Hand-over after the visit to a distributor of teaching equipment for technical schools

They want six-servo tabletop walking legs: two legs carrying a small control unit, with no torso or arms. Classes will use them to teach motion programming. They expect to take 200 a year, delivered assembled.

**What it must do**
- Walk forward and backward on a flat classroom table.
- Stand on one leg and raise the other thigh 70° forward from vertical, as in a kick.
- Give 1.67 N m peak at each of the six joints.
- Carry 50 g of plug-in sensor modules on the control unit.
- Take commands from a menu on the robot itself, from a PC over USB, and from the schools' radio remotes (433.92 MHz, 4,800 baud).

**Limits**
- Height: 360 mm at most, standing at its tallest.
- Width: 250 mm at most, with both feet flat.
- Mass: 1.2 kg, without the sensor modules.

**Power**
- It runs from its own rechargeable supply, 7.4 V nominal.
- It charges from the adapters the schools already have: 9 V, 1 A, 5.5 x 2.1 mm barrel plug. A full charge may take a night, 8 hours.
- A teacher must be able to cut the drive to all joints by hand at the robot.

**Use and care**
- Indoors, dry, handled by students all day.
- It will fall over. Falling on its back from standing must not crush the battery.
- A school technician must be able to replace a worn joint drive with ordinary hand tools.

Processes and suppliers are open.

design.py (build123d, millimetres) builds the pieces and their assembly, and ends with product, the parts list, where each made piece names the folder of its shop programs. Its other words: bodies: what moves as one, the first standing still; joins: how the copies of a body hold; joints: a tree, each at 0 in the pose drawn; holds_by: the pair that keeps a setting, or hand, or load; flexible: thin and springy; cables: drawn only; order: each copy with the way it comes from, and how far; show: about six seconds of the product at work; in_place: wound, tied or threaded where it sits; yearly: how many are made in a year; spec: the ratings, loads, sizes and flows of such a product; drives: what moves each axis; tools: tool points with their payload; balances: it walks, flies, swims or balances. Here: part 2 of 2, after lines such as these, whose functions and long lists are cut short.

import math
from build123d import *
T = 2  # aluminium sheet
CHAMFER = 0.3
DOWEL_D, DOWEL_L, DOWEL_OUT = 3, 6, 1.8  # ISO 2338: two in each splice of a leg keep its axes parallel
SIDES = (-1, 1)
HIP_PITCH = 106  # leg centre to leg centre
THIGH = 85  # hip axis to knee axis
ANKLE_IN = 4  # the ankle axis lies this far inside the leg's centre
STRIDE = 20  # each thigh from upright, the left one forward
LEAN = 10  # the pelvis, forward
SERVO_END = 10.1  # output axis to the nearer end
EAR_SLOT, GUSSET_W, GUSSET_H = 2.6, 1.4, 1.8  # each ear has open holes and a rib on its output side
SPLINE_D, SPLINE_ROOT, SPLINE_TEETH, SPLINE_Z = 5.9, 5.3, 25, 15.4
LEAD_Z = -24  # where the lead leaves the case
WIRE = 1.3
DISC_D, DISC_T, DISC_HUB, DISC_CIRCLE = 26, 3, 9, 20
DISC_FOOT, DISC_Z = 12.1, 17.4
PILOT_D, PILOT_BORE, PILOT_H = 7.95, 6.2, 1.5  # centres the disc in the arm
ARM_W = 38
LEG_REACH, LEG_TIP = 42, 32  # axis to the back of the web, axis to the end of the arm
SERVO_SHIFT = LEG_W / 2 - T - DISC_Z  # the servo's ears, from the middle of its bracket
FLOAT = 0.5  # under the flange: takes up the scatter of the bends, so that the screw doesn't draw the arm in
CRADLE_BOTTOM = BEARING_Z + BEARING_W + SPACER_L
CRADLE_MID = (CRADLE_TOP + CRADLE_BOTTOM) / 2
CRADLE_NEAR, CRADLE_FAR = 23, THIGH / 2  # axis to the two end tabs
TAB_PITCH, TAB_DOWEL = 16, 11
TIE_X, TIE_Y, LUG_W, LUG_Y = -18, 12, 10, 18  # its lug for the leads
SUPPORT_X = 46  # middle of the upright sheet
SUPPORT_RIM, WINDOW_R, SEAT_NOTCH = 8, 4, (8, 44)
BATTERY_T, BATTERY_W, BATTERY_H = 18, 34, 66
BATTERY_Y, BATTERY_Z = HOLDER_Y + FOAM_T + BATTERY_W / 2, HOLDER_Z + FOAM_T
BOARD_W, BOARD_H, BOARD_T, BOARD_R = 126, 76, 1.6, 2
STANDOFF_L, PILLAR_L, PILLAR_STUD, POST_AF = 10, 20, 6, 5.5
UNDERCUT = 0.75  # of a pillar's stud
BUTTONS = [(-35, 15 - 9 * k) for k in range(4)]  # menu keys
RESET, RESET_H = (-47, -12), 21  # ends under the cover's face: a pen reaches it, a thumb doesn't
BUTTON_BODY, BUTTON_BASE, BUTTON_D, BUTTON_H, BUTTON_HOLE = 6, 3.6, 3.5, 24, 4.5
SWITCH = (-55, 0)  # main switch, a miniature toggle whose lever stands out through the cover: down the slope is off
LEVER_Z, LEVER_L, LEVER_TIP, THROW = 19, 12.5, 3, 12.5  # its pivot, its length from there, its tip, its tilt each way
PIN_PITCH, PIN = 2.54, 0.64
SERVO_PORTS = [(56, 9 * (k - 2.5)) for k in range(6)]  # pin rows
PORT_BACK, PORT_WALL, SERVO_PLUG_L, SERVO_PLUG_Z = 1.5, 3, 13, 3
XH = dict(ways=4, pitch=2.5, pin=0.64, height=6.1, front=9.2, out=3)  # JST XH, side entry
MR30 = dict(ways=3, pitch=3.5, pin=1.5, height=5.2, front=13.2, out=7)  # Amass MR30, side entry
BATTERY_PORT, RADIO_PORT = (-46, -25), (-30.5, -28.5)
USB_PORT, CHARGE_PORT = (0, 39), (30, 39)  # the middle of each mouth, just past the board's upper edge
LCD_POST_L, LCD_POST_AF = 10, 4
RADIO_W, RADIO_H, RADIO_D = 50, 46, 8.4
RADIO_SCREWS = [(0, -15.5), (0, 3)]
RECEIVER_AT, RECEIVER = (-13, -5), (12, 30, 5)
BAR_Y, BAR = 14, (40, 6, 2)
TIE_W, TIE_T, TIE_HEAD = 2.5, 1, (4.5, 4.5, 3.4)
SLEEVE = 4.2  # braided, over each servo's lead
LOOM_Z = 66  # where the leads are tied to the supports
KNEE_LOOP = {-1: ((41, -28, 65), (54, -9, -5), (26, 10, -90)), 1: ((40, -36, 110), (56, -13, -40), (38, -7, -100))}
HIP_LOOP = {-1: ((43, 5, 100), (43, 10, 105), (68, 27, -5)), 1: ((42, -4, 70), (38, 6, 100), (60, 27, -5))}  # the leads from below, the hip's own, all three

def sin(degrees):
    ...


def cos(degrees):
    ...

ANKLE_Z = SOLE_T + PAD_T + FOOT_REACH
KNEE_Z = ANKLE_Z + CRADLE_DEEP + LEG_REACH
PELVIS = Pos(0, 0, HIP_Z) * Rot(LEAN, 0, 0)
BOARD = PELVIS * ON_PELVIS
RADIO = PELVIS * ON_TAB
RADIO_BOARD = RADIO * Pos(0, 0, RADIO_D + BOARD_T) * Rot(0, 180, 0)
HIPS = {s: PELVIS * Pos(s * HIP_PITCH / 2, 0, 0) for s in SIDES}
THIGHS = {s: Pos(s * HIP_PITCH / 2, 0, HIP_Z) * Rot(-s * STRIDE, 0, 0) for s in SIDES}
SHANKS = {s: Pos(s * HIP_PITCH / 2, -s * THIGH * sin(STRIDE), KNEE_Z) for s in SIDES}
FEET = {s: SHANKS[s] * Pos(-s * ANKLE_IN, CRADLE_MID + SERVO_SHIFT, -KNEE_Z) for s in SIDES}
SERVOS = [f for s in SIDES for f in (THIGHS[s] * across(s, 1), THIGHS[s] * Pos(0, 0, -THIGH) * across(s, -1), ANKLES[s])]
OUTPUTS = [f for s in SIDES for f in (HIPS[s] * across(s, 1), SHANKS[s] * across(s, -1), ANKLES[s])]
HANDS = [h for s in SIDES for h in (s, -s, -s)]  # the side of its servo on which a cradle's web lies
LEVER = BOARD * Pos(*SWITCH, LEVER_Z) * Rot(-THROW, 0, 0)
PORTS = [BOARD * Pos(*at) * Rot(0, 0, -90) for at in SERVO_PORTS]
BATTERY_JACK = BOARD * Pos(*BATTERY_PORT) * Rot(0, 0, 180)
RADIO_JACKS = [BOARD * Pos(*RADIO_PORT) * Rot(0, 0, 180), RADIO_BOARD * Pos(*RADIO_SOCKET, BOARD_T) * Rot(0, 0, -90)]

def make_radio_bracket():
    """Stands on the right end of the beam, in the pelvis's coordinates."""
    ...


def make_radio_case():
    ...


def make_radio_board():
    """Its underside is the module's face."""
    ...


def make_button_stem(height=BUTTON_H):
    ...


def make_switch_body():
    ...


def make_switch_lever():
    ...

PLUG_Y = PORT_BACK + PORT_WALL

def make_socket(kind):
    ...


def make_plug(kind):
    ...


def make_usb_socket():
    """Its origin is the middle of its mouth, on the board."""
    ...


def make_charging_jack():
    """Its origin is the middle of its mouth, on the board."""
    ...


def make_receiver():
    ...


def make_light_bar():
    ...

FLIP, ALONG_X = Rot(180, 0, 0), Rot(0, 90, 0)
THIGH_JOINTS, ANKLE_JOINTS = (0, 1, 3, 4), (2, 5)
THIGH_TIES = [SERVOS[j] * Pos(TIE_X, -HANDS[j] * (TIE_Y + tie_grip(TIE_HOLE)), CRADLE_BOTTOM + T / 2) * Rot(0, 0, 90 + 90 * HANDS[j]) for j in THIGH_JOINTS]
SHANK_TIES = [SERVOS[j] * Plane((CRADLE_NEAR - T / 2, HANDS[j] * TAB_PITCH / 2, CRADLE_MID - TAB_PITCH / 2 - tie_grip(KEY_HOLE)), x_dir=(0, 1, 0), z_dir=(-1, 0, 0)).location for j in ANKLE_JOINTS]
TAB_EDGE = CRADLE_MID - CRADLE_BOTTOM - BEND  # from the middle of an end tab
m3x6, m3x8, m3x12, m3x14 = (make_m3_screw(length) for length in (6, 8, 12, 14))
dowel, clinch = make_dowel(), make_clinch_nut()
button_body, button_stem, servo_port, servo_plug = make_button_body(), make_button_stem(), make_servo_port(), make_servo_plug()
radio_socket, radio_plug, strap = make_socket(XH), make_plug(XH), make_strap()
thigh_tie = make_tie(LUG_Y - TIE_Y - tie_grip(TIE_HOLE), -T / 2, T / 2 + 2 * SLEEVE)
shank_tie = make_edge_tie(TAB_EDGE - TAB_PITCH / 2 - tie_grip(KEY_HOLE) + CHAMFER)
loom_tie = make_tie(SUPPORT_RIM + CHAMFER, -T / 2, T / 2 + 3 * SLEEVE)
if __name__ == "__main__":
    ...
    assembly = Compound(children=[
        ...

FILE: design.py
        *[BOARD * Pos(*at) * button_body for at in BUTTONS],  # Button body
        *[BOARD * Pos(*at) * button_stem for at in BUTTONS],  # Button stem
        BOARD * Pos(*RESET) * button_body,  # Reset body
        BOARD * Pos(*RESET) * make_button_stem(RESET_H),  # Reset stem
        BOARD * Pos(*SWITCH) * make_switch_body(),  # Switch body
        LEVER * make_switch_lever(),  # Switch lever
        BOARD * Pos(*USB_PORT) * make_usb_socket(),  # USB socket
        BOARD * Pos(*CHARGE_PORT) * make_charging_jack(),  # Charging jack
        *[f * servo_port for f in PORTS],  # Servo port
        *[f * servo_plug for f in PORTS],  # Servo plug
        BATTERY_JACK * make_socket(MR30),  # Battery socket
        BATTERY_JACK * make_plug(MR30),  # Battery plug
        *[f * radio_socket for f in RADIO_JACKS],  # Radio socket
        *[f * radio_plug for f in RADIO_JACKS],  # Radio plug
        PELVIS * make_radio_bracket(),  # Radio bracket
        RADIO * make_radio_case(),  # Radio case
        RADIO_BOARD * make_radio_board(),  # Radio board
        RADIO_BOARD * Pos(*RECEIVER_AT, BOARD_T) * make_receiver(),  # Receiver
        RADIO * Pos(0, BAR_Y, RADIO_D + BOARD_T) * make_light_bar(),  # Light bar
        *[RADIO * Pos(*at, RADIO_D + BOARD_T) * m3x14 for at in RADIO_SCREWS],  # Radio screw
        *[RADIO * Pos(*at, -T) * FLIP * clinch for at in RADIO_SCREWS],  # Radio nut
        *[f * thigh_tie for f in THIGH_TIES],  # Thigh tie
        *[f * shank_tie for f in SHANK_TIES],  # Shank tie
        *[PELVIS * Pos(s * SUPPORT_X, ARM_W / 2 - SUPPORT_RIM, LOOM_Z) * ALONG_X * loom_tie for s in SIDES],  # Loom tie
    ])


def copies(name, count, group=0):
    """The names of one group of a piece's copies."""
    return [f"{name}-{group * count + k + 1}" for k in range(count)]


def way(frame, *direction):
    return [round(v, 6) for v in (frame * Pos(*direction)).position - frame.position]


def spot(frame, *point):
    return [round(v, 3) for v in (frame * Pos(*point)).position]


def put(names, frame, direction, travel):
    return {"put": names, "from": way(frame, *direction), "travel": travel}


def put_by(names, *moves):
    """Several straight moves, from the place outward: each a frame and a shift in it."""
    return {"put": names, "path": [way(frame, *shift) for frame, shift in moves]}


UP, DOWN = (0, 0, 1), (0, 0, -1)
LEGS = ("right", "left")
JOINTS = [f"{leg} {joint}" for leg in LEGS for joint in ("hip", "knee", "ankle")]
CRADLES = [f"{'Left' if hand > 0 else 'Right'} cradle-{HANDS[:j + 1].count(hand)}" for j, hand in enumerate(HANDS)]
BRACKETS = [name for n in (1, 2) for name in (f"Leg bracket-{n}", f"Leg bracket-{n + 2}", f"Foot bracket-{n}")]
STANCE = [angle for s in SIDES for angle in (s * STRIDE + LEAN, -s * STRIDE, 0)]  # from straight legs; forward and inward count up
TRAVEL = [(-90, 90), (-90, 90), (-30, 90)] * 2  # the controller keeps one leg off the other
SWAY, PUSH = 9, 24  # in walking: the standing ankle, and the one that pushes off


def stator(j):
    """What stays with the cradle of joint j."""
    return [CRADLES[j], *[f"{name}-{j + 1}" for name in ("Servo case", "Bearing inner ring", "Pivot spacer", "Pivot screw", "Pivot nut")], *copies("Ear screw", 4, j), *copies("Ear nut", 4, j)]


def rotor(j):
    """What turns with the bracket of joint j."""
    return [BRACKETS[j], *[f"{name}-{j + 1}" for name in ("Servo output", "Servo disc", "Spline screw", "Bearing outer ring")], *copies("Disc screw", 2, j)]


def fit_cradle(j):
    """The bare cradle on the press."""
    f = SERVOS[j]
    steps = [{"put": [CRADLES[j]]}, put([f"Pivot nut-{j + 1}"], f, UP, 55), put(copies("Ear nut", 4, j), f, UP, 20)]
    if j in THIGH_JOINTS:
        k = THIGH_JOINTS.index(j)
        steps += [put(copies("Thigh nut", 2, k), f, (1, 0, 0), 10), put([f"Thigh dowel-{k + 1}"], f, (-1, 0, 0), 10)]
    return steps


def fit_servo(j):
    """It slides in from the open side with its ribs under the flange, then rises into the notches."""
    f, n = SERVOS[j], j + 1
    return [put_by([f"Servo case-{n}", f"Servo output-{n}"], (f, (0, 0, -GUSSET_H - FLOAT)), (f, (0, -40 * HANDS[j], 0))), put(copies("Ear screw", 4, j), f, DOWN, 50),
            put([f"Servo disc-{n}"], f, UP, 15)]


def pivot(j):
    """Screw, bearing and spacer are locked together aside, and go in as one through the seat."""
    f, n = OUTPUTS[j], j + 1
    return {"group": f"{JOINTS[j]} pivot", "steps": [
        {"put": [f"Pivot screw-{n}"]}, put([f"Bearing outer ring-{n}", f"Bearing inner ring-{n}"], f, UP, 15), put([f"Pivot spacer-{n}"], f, UP, 15)]}


def close_joint(j, group, frame, shift):
    """The fork passes over the servo with 3.6 to spare, then moves sideways onto the disc's pilot."""
    f, n = OUTPUTS[j], j + 1
    return [put_by([group], (f, (0, 0, PILOT_H + FLOAT)), (frame, shift)), put([f"Spline screw-{n}"], f, UP, 15), put(copies("Disc screw", 2, j), f, UP, 15),
            put([f"@{JOINTS[j]} pivot"], f, DOWN, 20)]


def build_leg(n):
    s, leg, (hip, knee, ankle) = SIDES[n], LEGS[n], range(3 * n, 3 * n + 3)
    hip_nuts = copies("Hip nut", 4, n) + (["Hip nut-9", "Hip nut-10"] if s < 0 else [])
    return [
        *[pivot(j) for j in (hip, knee, ankle)],
        {"group": f"{leg} knee cradle", "steps": fit_cradle(knee)},
        {"group": f"{leg} shank bracket", "steps": [
            {"put": [BRACKETS[knee]]}, put(copies("Shank nut", 4, n), SHANKS[s], UP, 80), put(copies("Web dowel", 2, n + 2), SHANKS[s], DOWN, 10)]},
        {"group": f"{leg} shank", "steps": [
            *fit_cradle(ankle), put([f"@{leg} shank bracket"], SHANKS[s], UP, 20), put(copies("Shank screw", 4, n), SHANKS[s], DOWN, 50), *fit_servo(ankle)]},
        {"group": f"{leg} foot", "steps": [
            {"put": [BRACKETS[ankle]]}, put(copies("Foot nut", 4, n), FEET[s], UP, 60), put([f"Foot pad-{n + 1}"], FEET[s], DOWN, 15),
            put([f"Sole-{n + 1}"], FEET[s], DOWN, 15), put(copies("Sole screw", 4, n), FEET[s], DOWN, 20)]},
        {"group": f"{leg} hip bracket", "steps": [{"put": [BRACKETS[hip]]}, put(hip_nuts, PELVIS, DOWN, 80), put(copies("Web dowel", 2, n), PELVIS, UP, 10)]},
        {"group": f"{leg} leg", "steps": [
            *fit_cradle(hip), put([f"@{leg} knee cradle"], THIGHS[s], DOWN, 20),
            *[put(copies("Thigh screw", 2, THIGH_JOINTS.index(j)), SERVOS[j], (1, 0, 0), 15) for j in (hip, knee)], *fit_servo(hip), *fit_servo(knee),
            *close_joint(hip, f"@{leg} hip bracket", PELVIS, (0, 0, 70)),
            *close_joint(knee, f"@{leg} shank", SHANKS[s], (0, 0, -70)),
            *close_joint(ankle, f"@{leg} foot", FEET[s], (0, 0, -50))]},
    ]


def pose(right, left, seconds):
    angles = [a for thigh, shank, roll in (right, left) for a in (thigh + LEAN, shank - thigh, roll)]
    return {"move": {name: a - zero for name, a, zero in zip(JOINTS, angles, STANCE)}, "seconds": seconds}


def made(folder, material="aluminium 5052-H32", finish="#262324 anodised aluminium"):
    return {"folder": folder, "material": material, "finish": finish}


def bought(name, material, finish, grams, *threads):
    return {"bought": name, "material": material, "finish": finish, "grams": grams, **({"threads": list(threads)} if threads else {})}


def bright(name):
    return {"bought": name, "material": "zinc steel", "finish": "zinc steel"}


def thread(d, start, end, x=0, y=0, male=False):
    return {"male": male, "d": d, "pitch": {2: 0.4, 3: 0.5, 4: 0.7}[d], "from": [x, y, start], "to": [x, y, end]}


SERVO = "hobby servo standard 55 g, metal gears, 180 deg, 1.67 N m at 6 V, 0.15 s for 60 deg, 2.5 A stall, with a 22 AWG lead 600 long"
BEARING = "flanged ball bearing F693ZZ, 3 x 8 x 4"
LCD = "character LCD module 1602, 16 x 2, 80 x 36, 5 V"
BUTTON, RESET_KEY = (f"tactile switch 6 x 6 x {height}, through-hole, 2.6 N" for height in (BUTTON_H, RESET_H))
TOGGLE = "miniature toggle switch, on-on, SPDT, 3 A, plain 6 mm bush, board pins at 4.7"
TIE = {**bought("cable tie 2.5 x 100, nylon, 80 N", "pa66", "black plastic", 0.2), "flexible": True}
CLINCHED = [*[(nut, CRADLES[j]) for j in range(6) for nut in (f"Pivot nut-{j + 1}", *copies("Ear nut", 4, j))],
            *[(nut, CRADLES[j]) for k, j in enumerate(THIGH_JOINTS) for nut in copies("Thigh nut", 2, k)],
            *[(nut, sheet) for name, sheet in (("Holder nut", "Battery holder-1"), ("Radio nut", "Radio bracket-1"), ("Guard nut", "Beam-1")) for nut in copies(name, 2)],
            ("Hip nut-9", BRACKETS[0]), ("Hip nut-10", BRACKETS[0]),
            *[(nut, BRACKETS[3 * n + k]) for n in (0, 1) for k, name in enumerate(("Hip nut", "Shank nut", "Foot nut")) for nut in copies(name, 4, n)]]
DOWELLED = [*[(dowel, f"Leg bracket-{k + 1}") for k in range(4) for dowel in copies("Web dowel", 2, k)], *zip(copies("Thigh dowel", 4), [CRADLES[j] for j in THIGH_JOINTS])]
SOLDERED = ["Display header-1", "USB socket-1", "Charging jack-1", "Battery socket-1", "Radio socket-1", "Switch body-1", "Reset body-1", *copies("Servo port", 6), *copies("Button body", 4)]


def ribbon(finishes, d, stations):
    """Wires side by side. A station is a body, a frame, and in that a point, a heading and the step from wire to wire."""
    return [{"d": d, "finish": finish, "through": [
        [body, spot(frame, *(Vector(point) + Vector(step) * (k - (len(finishes) - 1) / 2))), way(frame, *Vector(heading).normalized())]
        for body, frame, point, heading, step in stations]} for k, finish in enumerate(finishes)]


def servo_leads(n):
    """Ankle, knee and hip leads run up the back of the leg between the arms of its brackets, each in a side-entry braided sleeve. They are tied to shank, thigh and support,
    with a free loop behind knee and hip, and the right leg's cross under the board. Each is cut to length from its 600 and gets its plug; a spare is left uncut, and fits every joint."""
    s, leg = SIDES[n], LEGS[n]
    out, back, inward, front = (1, 0, 0), (0, 1, 0), (-1, 0, 0), (0, -1, 0)

    def on(body, frame):
        return lambda point, heading, step=out: (body, frame, (s * point[0], *point[1:]), (s * heading[0], *heading[1:]), (-WIRE * step[0], -s * WIRE * step[1], -s * WIRE * step[2]))

    def on_board(point, heading, pitch=WIRE):
        return "pelvis", BOARD, point, heading, (0, pitch, 0)

    hip, thigh, shank = on("pelvis", HIPS[s]), on(f"{leg} thigh", THIGHS[s]), on(f"{leg} shank", SHANKS[s])
    exit_x, nose, ankle = SERVO_SHIFT + LEAD_Z, SERVO_END + 1, ANKLE_Z - KNEE_Z
    lanes = [SERVO_SHIFT + CRADLE_BOTTOM + T + (k + 0.5) * SLEEVE for k in range(3)]
    rises = sorted(s * (s * SUPPORT_X + T / 2 + (k + 0.5) * SLEEVE) - HIP_PITCH / 2 for k in range(3))
    lug, tab = LUG_Y - SLEEVE / 2 - CHAMFER, T / 2 - ANKLE_IN - CRADLE_NEAR

    def in_loop(body, frame, x, y, z, heading, drift=0):
        return on(body, frame)((x, y, z), (drift, sin(heading), cos(heading)))

    def round_the_hip(k):
        shift, spread = rises[k] - lanes[k], 2 * CHAMFER * (k - 1)
        return [in_loop(body, HIPS[s], lanes[k] + part * shift + spread, *HIP_LOOP[s][place], shift / 80) for body, part, place in ((f"{leg} thigh", 0.25, k // 2), ("pelvis", 0.65, 2))]

    def up_the_thigh(k):
        return [thigh((lanes[k], lug, z), UP) for z in (-THIGH - TIE_X, TIE_X)]

    bare = [  # from the servo to the sleeve
        [shank((-ANKLE_IN - nose, CRADLE_MID - LEAD_Z, ankle), inward, UP), shank((-ANKLE_IN - nose - 5.5, CRADLE_MID - LEAD_Z + 5.5, ankle - 1), (-0.4, 1, 0), (0.4, 0.1, 0.9))],
        [thigh((exit_x, 0, -THIGH - nose), DOWN, back), thigh((exit_x, 7, -THIGH - nose - 6.5), back, (0.7, 0, 0.7))],
        [thigh((exit_x, 0, nose), UP, back)]]
    sleeved = [
        [shank((tab, TAB_EDGE + SLEEVE / 2 + CHAMFER, ankle + (TAB_PITCH - TIE_W) / 2), UP), shank((tab, ARM_W / 2 + 3.5, -LEG_REACH), (0.15, 0.6, 1)),
         *[in_loop(f"{leg} {link}", SHANKS[s], lanes[0] + bow, *at, drift) for (link, bow, drift), at in zip((("shank", 3, 0.6), ("shank", 14, 0), ("thigh", 4, -0.4)), KNEE_LOOP[s])], *up_the_thigh(0)],
        [thigh((lanes[1], lug, -THIGH - 8), UP), *up_the_thigh(1)],
        [thigh((exit_x, 6, nose + 6), back)]]
    leads = []
    for k in range(3):
        u, v = SERVO_PORTS[k if s < 0 else 5 - k]
        end = u + PLUG_Y + SERVO_PLUG_L
        run = [*sleeved[k], *round_the_hip(k), hip((rises[k], 35, LOOM_Z - 19), (0, -1, 0.25)), hip((rises[k], (ARM_W - SUPPORT_RIM) / 2, LOOM_Z), UP)]
        if s < 0:
            run += [on_board((-10, 10 + (SLEEVE + 1) * k, -27), out), on_board((SUPPORT_X + 5, (SLEEVE + 2 * CHAMFER) * k - 13, -30), out)]
        else:
            run.append(hip((rises[k], (ARM_W - SUPPORT_RIM) / 2, LOOM_Z + 6), UP))
        leads += ribbon(("#5a3220 plastic", "#c0281e plastic", "#e8821e plastic"), WIRE, [
            *bare[k], *run, on_board((end + 7, v, -7), UP), on_board((end, v, SERVO_PLUG_Z), inward, PIN_PITCH)]) + ribbon(("black fabric",), SLEEVE, run)
    return leads


def plugged(frame, kind, sense, flip=1):
    """The station at the back of a plug: sense 1 leaves it, -1 enters it."""
    return ("pelvis", frame, (0, kind["front"] + kind["out"], kind["height"] / 2), (0, sense, 0), (-flip * kind["pitch"], 0, 0))


BATTERY_LEAD = ribbon(("#c0281e plastic", "#d8c020 plastic", "black plastic"), 2.2, [("pelvis", PELVIS, *station) for station in (
    ((0, 32, BATTERY_Z + BATTERY_H), UP, (2.4, 0, 0)), ((0, 21, 51), (0, -1, 0), (2.4, 0, 0)), ((-22, -15, 50), (-1, -1, 0), (1.7, -1.7, 0)),
    ((-43, -45, 47), (-0.3, -1, -0.1), (2.4, -0.6, 0)), ((BATTERY_PORT[0], -56, 57), UP, (3, 0, 0)))] + [plugged(BATTERY_JACK, MR30, -1)])
RADIO_LEAD = ribbon(("#d9b9b4 plastic", "#d8d4d6 plastic", "#c9a6a0 plastic", "#bdb7c0 plastic"), 1.2, [plugged(RADIO_JACKS[0], XH, 1)] + [("pelvis", PELVIS, *station) for station in (
    ((RADIO_PORT[0], -51.5, 60), DOWN, (1.8, 0, 0)), ((RADIO_PORT[0], -44, 54), (0, 1, 0), (1.2, 0, 0)), ((-33, -18, 58), (-0.3, 1, 0.2), (1.15, 0.35, 0)), ((-SUPPORT_X, -2, 62), (-1, 0.6, 0), (0.6, 1.05, 0)),
    ((-72, 28, 44), (-1, 0.4, 0), (0.45, 1.1, 0)), ((-83, 31, 57), UP, (0, 1.5, 0)))] + [plugged(RADIO_JACKS[1], XH, -1)])

# Rails
# Battery 6.4 to 8.4 V, 20 A; six stalled servos take 12 A from a full pack and 14 A from a low one: 16 AWG lead (plus, thermistor, minus), MR30 plug, 15 A fuse, main switch with its MOSFET. That switch is the stop: it cuts all drives.
# Charge 8.4 V, 0.5 A, 4 h and the taper within the charger's 6 h timer: the 9 V, 1 A adapter's barrel jack feeds a step-up stage, which gives the charger 9.6 V.
# Servos 6 V, 2 x 8 A: one step-down converter a leg (7.5 A at stall), on from 7 V and off below 6.1 V; the controller reads the pack and stops walking at 6.4 V.
#   Each servo (2.5 A at stall, with its own driver and potentiometer) has one three-wire lead to its 3 A port, one timer output, and a resettable fuse that holds 1.1 A and trips in seconds on a stall or a short.
# Logic 5 V, 0.2 A: linear regulator, fed through diodes by the battery or the adapter; controller, display (on its header), keys, buzzer, USB bridge, and the sensor and expansion ports, which are sold empty.
# Radio 3.7 V, 15 mA: two diodes down from the 5 V rail; ribbon lead with supply, data, lamp and ground. There are no brakes or fans.
CABLES = servo_leads(0) + servo_leads(1) + BATTERY_LEAD + RADIO_LEAD

product = {
    "name": "Six-servo walking legs",
    "yearly": 200,
    "pieces": {
        "Beam": made("beam"),
        "Leg bracket": made("leg_bracket"),
        "Foot bracket": made("foot_bracket"),
        "Left cradle": made("left_cradle"),
        "Right cradle": made("right_cradle"),
        "Left support": made("left_support"),
        "Right support": made("right_support"),
        "Battery holder": made("battery_holder"),
        "Battery guard": made("battery_guard"),
        "Radio bracket": made("radio_bracket"),
        "Pivot spacer": made("pivot_spacer", "brass C360", "brass"),
        "Foot pad": made("foot_pad", "phenolic laminate", "#8f4d1e plastic"),
        "Sole": made("sole", "acrylic", "clear"),
        "Cover": made("cover", "acrylic", "clear"),
        "Radio case": made("radio_case", "ABS", "#d9c8a4 plastic"),
        "Main board": made("main_board", "FR4", "#24382a plastic"),
        "Radio board": made("radio_board", "FR4", "black plastic"),
        "Servo case": bought(SERVO, "pa6, glass-filled", "black plastic", 53.8),
        "Servo output": bought(SERVO, "brass", "brass", 1.2, thread(3, SPLINE_Z, SPLINE_Z - 6)),
        "Servo disc": bought("servo disc horn 26 mm, 25-tooth spline, 4 x M3 on 20, pilot 8", "aluminium", "dark grey paint", 4.3,
                             *[thread(3, DISC_Z, DISC_Z - DISC_T, round(DISC_CIRCLE / 2 * cos(a)), round(DISC_CIRCLE / 2 * sin(a))) for a in (0, 90, 180, 270)]),
        "Bearing outer ring": bought(BEARING, "bearing steel", "steel", 0.7),
        "Bearing inner ring": bought(BEARING, "bearing steel", "steel", 0.25),
        # Every M3 screw has a nylon locking patch on its thread
        **{name: bright("ISO7380 M3x6") for name in ("Spline screw", "Disc screw", "Thigh screw", "Shank screw", "Beam screw", "Holder screw", "Standoff screw", "Cover screw")},
        **{name: bright("ISO7380 M3x8") for name in ("Bracket screw", "Sole screw", "Guard screw")},
        **{name: {"bought": "CLINCH M3"} for name in ("Ear nut", "Pivot nut", "Thigh nut", "Shank nut", "Foot nut", "Hip nut", "Holder nut", "Guard nut", "Radio nut")},
        **{name: {"bought": f"ISO2338 {DOWEL_D}x{DOWEL_L}"} for name in ("Web dowel", "Thigh dowel")},
        "Pivot screw": bright("ISO7380 M3x12"),
        "Radio screw": bright("ISO7380 M3x14"),
        "Ear screw": bought("flanged button head screw M3 x 6, ISO 7380-2, zinc plated", "zinc steel", "zinc steel", 0.6, thread(3, 0, -6, male=True)),
        "Display screw": {"bought": "ISO7045 M2x5"},
        "Standoff": bought("hexagon standoff M3 x 10, female-female, 5.5 across flats, brass", "brass", "brass", 1.7, thread(3, 0, STANDOFF_L / 2), thread(3, STANDOFF_L, STANDOFF_L / 2)),
        "Pillar": bought("male-female hexagon standoff M3 x 20 + 6, 5.5 across flats, brass", "brass", "brass", 4.4, thread(3, -UNDERCUT, -PILLAR_STUD, male=True), thread(3, PILLAR_L, PILLAR_L - PILLAR_STUD)),
        "Display post": bought("hexagon standoff M2 x 10, female-female, 4 across flats, brass", "brass", "brass", 0.95, thread(2, 0, LCD_POST_L / 2), thread(2, LCD_POST_L, LCD_POST_L / 2)),
        "Battery": bought("lithium-polymer battery pack 2S, 7.4 V (8.4 V full), 2000 mAh, 20 A, with protection board and thermistor", "lithium-polymer cells in a sleeve", "#1b2026 plastic", 88),
        "Battery foam": bought("self-adhesive foam tape 18 x 1", "EVA foam", "black rubber", 0.2),
        "Battery strap": {**bought("hook-and-loop strap 10 x 150", "nylon webbing", "black fabric", 1), "flexible": True},
        "Display board": bought(LCD, "glass-filled epoxy board", "#4f9f68 plastic", 9.7),
        "Display bezel": bought(LCD, "mild steel", "#4d5a48 paint", 7.5),
        "Display glass": bought(LCD, "glass and acrylic light guide", "#7f9d4f plastic", 15),
        "Display backlight": bought(LCD, "acrylic", "white plastic", 0.3),
        "Display header": bought("stacking pin header 1x16, 2.54 mm pitch, 10 mm between boards", "brass pins in pbt", "black plastic", 1.3),
        "Button body": bought(BUTTON, "pa6", "black plastic", 0.25),
        "Button stem": bought(BUTTON, "pom", "grey plastic", 0.3),
        "Reset body": bought(RESET_KEY, "pa6", "black plastic", 0.25),
        "Reset stem": bought(RESET_KEY, "pom", "grey plastic", 0.26),
        "Switch body": bought(TOGGLE, "brass bush on a thermoset case", "black plastic", 3.4),
        "Switch lever": bought(TOGGLE, "brass", "chrome", 0.9),
        "USB socket": bought("USB 2.0 type B socket, side entry, through-hole", "steel shell on a pbt base", "steel", 3.5),
        "Charging jack": bought("barrel jack for a 5.5 x 2.1 plug, side entry, through-hole", "brass pins in pbt", "black plastic", 2),
        "Servo port": bought("polarised pin header 1x3, 2.54 mm pitch, angled, 3 A", "brass pins in pa66", "white plastic", 0.3),
        "Servo plug": bought("keyed servo plug 1x3, 2.54 mm pitch, 3 A, crimped on the servo's lead", "pa66", "black plastic", 0.5),
        "Battery socket": bought("Amass MR30PW-M header, 3 ways, side entry, 15 A, 30 A peak", "brass pins in pa66", "black plastic", 1.3),
        "Battery plug": bought("Amass MR30-F plug, 3 ways, 15 A, 30 A peak, soldered on the battery's lead", "pa66", "black plastic", 1.5),
        "Radio socket": bought("JST XH header, 4 ways, side entry, 3 A", "brass pins in pa66", "white plastic", 0.4),
        "Radio plug": bought("JST XH plug, 4 ways, 3 A, crimped on a ribbon lead", "pa66", "white plastic", 0.5),
        "Receiver": bought("433.92 MHz ASK receiver module, 4800 baud, 3.7 V, 5 mA", "glass-filled epoxy board", "#2c6b3c plastic", 1.8),
        "Light bar": bought("LED light bar 40 x 6, green, 2.1 V, 10 mA", "epoxy", "#16a06c plastic", 0.6),
        "Thigh tie": TIE, "Shank tie": TIE, "Loom tie": TIE,
    },
    "bodies": {"pelvis": ["Beam-1", *rotor(0), *rotor(3)], "switch lever": ["Switch lever-1"], **{name: parts for n, leg in enumerate(LEGS) for name, parts in (
        (f"{leg} thigh", stator(3 * n) + stator(3 * n + 1) + copies("Thigh screw", 4, n) + copies("Thigh nut", 4, n) + copies("Thigh dowel", 2, n) + copies("Thigh tie", 2, n)),
        (f"{leg} shank", rotor(3 * n + 1) + stator(3 * n + 2) + copies("Shank screw", 4, n) + copies("Shank nut", 4, n) + copies("Web dowel", 2, n + 2) + [f"Shank tie-{n + 1}"]),
        (f"{leg} foot", rotor(3 * n + 2) + [f"Foot pad-{n + 1}", f"Sole-{n + 1}"] + copies("Sole screw", 4, n) + copies("Foot nut", 4, n)))}},
    "joins": [
        *[[nut, sheet, "press"] for nut, sheet in CLINCHED],  # clinched after anodising: the sheet flows into the nut's undercut
        *[[dowel, sheet, "press"] for dowel, sheet in DOWELLED],
        *[[part, "Main board-1", "solder"] for part in SOLDERED],
        ["Display board-1", "Display header-1", "solder"],
        *[[part, "Radio board-1", "solder"] for part in ("Radio socket-2", "Receiver-1", "Light bar-1")],
        *[[f"Servo plug-{j + 1}", f"Servo port-{j + 1}", "press"] for j in range(6)],  # all plugs are held by sprung contacts and pull off by hand
        *[[f"{name} plug-{n}", f"{name} socket-{n}", "press"] for name, n in (("Battery", 1), ("Radio", 1), ("Radio", 2))],
        ["Battery foam-1", "Battery holder-1", "glue"],
        *[[strap, part, "tie"] for strap in copies("Battery strap", 2) for part in ("Battery-1", "Battery holder-1")],  # closed by hook and loop
        *[[tie, CRADLES[j], "tie"] for tie, j in zip(copies("Thigh tie", 4) + copies("Shank tie", 2), THIGH_JOINTS + ANKLE_JOINTS)],
        ["Loom tie-1", "Right support-1", "tie"], ["Loom tie-2", "Left support-1", "tie"],  # each tie goes through a hole and locks in its own head
    ],
    "joints": [{"name": JOINTS[j], "type": "hinge", "on": on, "moves": moves, "at": spot(SERVOS[j], 0, 0, -SERVO_SHIFT), "axis": axis, "range": [end - STANCE[j] for end in TRAVEL[j]]}
               for n, (s, leg) in enumerate(zip(SIDES, LEGS)) for j, on, moves, axis in (
                   (3 * n, "pelvis", f"{leg} thigh", [-1, 0, 0]), (3 * n + 1, f"{leg} thigh", f"{leg} shank", [-1, 0, 0]), (3 * n + 2, f"{leg} shank", f"{leg} foot", [0, s, 0]))] + [
        {"name": "main switch", "type": "hinge", "on": "pelvis", "moves": "switch lever", "at": spot(LEVER, 0, 0, 0), "axis": [1, 0, 0], "range": [0, 2 * THROW], "holds_by": ["Switch body-1", "Switch lever-1"]}],
    # Peak is the servo's stall torque at 6 V; it bears a third of that for long, at about 0.9 A
    "drives": [{"joint": name, "by": [f"Servo case-{j + 1}", f"Servo output-{j + 1}"], "rated": 0.55, "peak": 1.67, "speed": 400} for j, name in enumerate(JOINTS)],
    "tools": [*[{"on": f"Sole-{n + 1}", "at": spot(FEET[s], 0, 0, 0), "payload_kg": 0} for n, s in enumerate(SIDES)],
              {"on": "Main board-1", "at": spot(BOARD, 0, RADIO_PORT[1], 0), "payload_kg": 0.05}],
    "balances": True,
    "cables": CABLES,
    "order": [
        *build_leg(0), *build_leg(1),
        {"group": "holder", "steps": [{"put": ["Battery holder-1"]}, put(copies("Holder nut", 2), PELVIS, DOWN, 80), put(["Battery foam-1"], PELVIS, (0, 1, 0), 50)]},
        *[{"group": f"{leg} support", "steps": [{"put": [f"{leg.title()} support-1"]}, put(copies("Standoff", 2, n), BOARD, UP, 15), put(copies("Standoff screw", 2, n), BOARD, DOWN, 15)]} for n, leg in enumerate(LEGS)],
        {"group": "radio board", "steps": [{"put": ["Radio board-1"]}, put(["Receiver-1", "Radio socket-2"], RADIO_BOARD, UP, 15), put(["Light bar-1"], RADIO, UP, 10)]},
        {"group": "radio", "steps": [
            {"put": ["Radio bracket-1"]}, put(copies("Radio nut", 2), RADIO, DOWN, 8), put(["Radio case-1"], RADIO, UP, 15), put(["@radio board"], RADIO, UP, 20), put(copies("Radio screw", 2), RADIO, UP, 20)]},
        {"group": "controller", "steps": [
            {"put": ["Main board-1"]}, put(SOLDERED + copies("Button stem", 4) + ["Reset stem-1", "Switch lever-1"], BOARD, UP, 30), put(copies("Display post", 4), BOARD, UP, 30), put(copies("Display screw", 4), BOARD, DOWN, 10),
            put([f"Display {part}-1" for part in ("board", "bezel", "glass", "backlight")], BOARD, UP, 30), put(copies("Display screw", 4, 1), BOARD, UP, 20)]},
        {"put": ["Beam-1"]}, put(copies("Guard nut", 2), PELVIS, DOWN, 15), put(["@right leg", "@left leg"], PELVIS, DOWN, 30), put(copies("Beam screw", 4), PELVIS, UP, 15),
        put(["@holder"], PELVIS, DOWN, 10), put(copies("Holder screw", 2), PELVIS, UP, 15),
        put(["@radio"], PELVIS, UP, 20), put(copies("Bracket screw", 2, 2), PELVIS, UP, 60),
        put(["@right support", "@left support"], PELVIS, (0, 1, 0), 70), put(copies("Bracket screw", 4), PELVIS, UP, 80),
        put(["Battery-1"], PELVIS, (0, 1, 0), 50), {"put": copies("Battery strap", 2), "in_place": "tied"},
        put(["Battery guard-1"], PELVIS, (0, 1, 0), 50), put(copies("Guard screw", 2), PELVIS, UP, 15),
        put(["@controller"], BOARD, UP, 40), put(copies("Pillar", 4), BOARD, UP, 40),
        put(copies("Servo plug", 6), BOARD, (1, 0, 0), 20), put(["Radio plug-1", "Battery plug-1"], BOARD, (0, -1, 0), 20), put(["Radio plug-2"], PELVIS, (0, 1, 0), 20),
        {"put": copies("Thigh tie", 4) + copies("Shank tie", 2) + copies("Loom tie", 2), "in_place": "tied"},
        put(["Cover-1"], BOARD, UP, 20), put(copies("Cover screw", 4), BOARD, UP, 15),
    ],
    "show": [  # the free foot pushes off with its outer edge until the weight is over the other; one step, then one with a kick
        pose((-STRIDE, 0, PUSH), (STRIDE, 0, -SWAY), 0.6), pose((0, 0, SWAY), (0, 0, -SWAY), 0.4), pose((STRIDE, 0, PUSH), (-STRIDE, 0, -SWAY), 0.4), pose((STRIDE, 0, 0), (-STRIDE, 0, 0), 0.6),
        pose((STRIDE, 0, -SWAY), (-STRIDE, 0, PUSH), 0.6), pose((0, 0, -SWAY), (0, 0, SWAY), 0.4), pose((0, 0, -SWAY), (70, 0, SWAY), 0.7), pose((0, 0, -SWAY), (80, 85, SWAY), 0.5),
        pose((0, 0, -SWAY), (60, 0, SWAY), 0.6), pose((-STRIDE, 0, -SWAY), (STRIDE, 0, PUSH), 0.7), pose((-STRIDE, 0, 0), (STRIDE, 0, 0), 0.6),
    ],
    "spec": {"grams": 1200,
             "volts": 7.4, "loads": [{"joint": name, "newton_metres": 1.67} for name in JOINTS]},
}
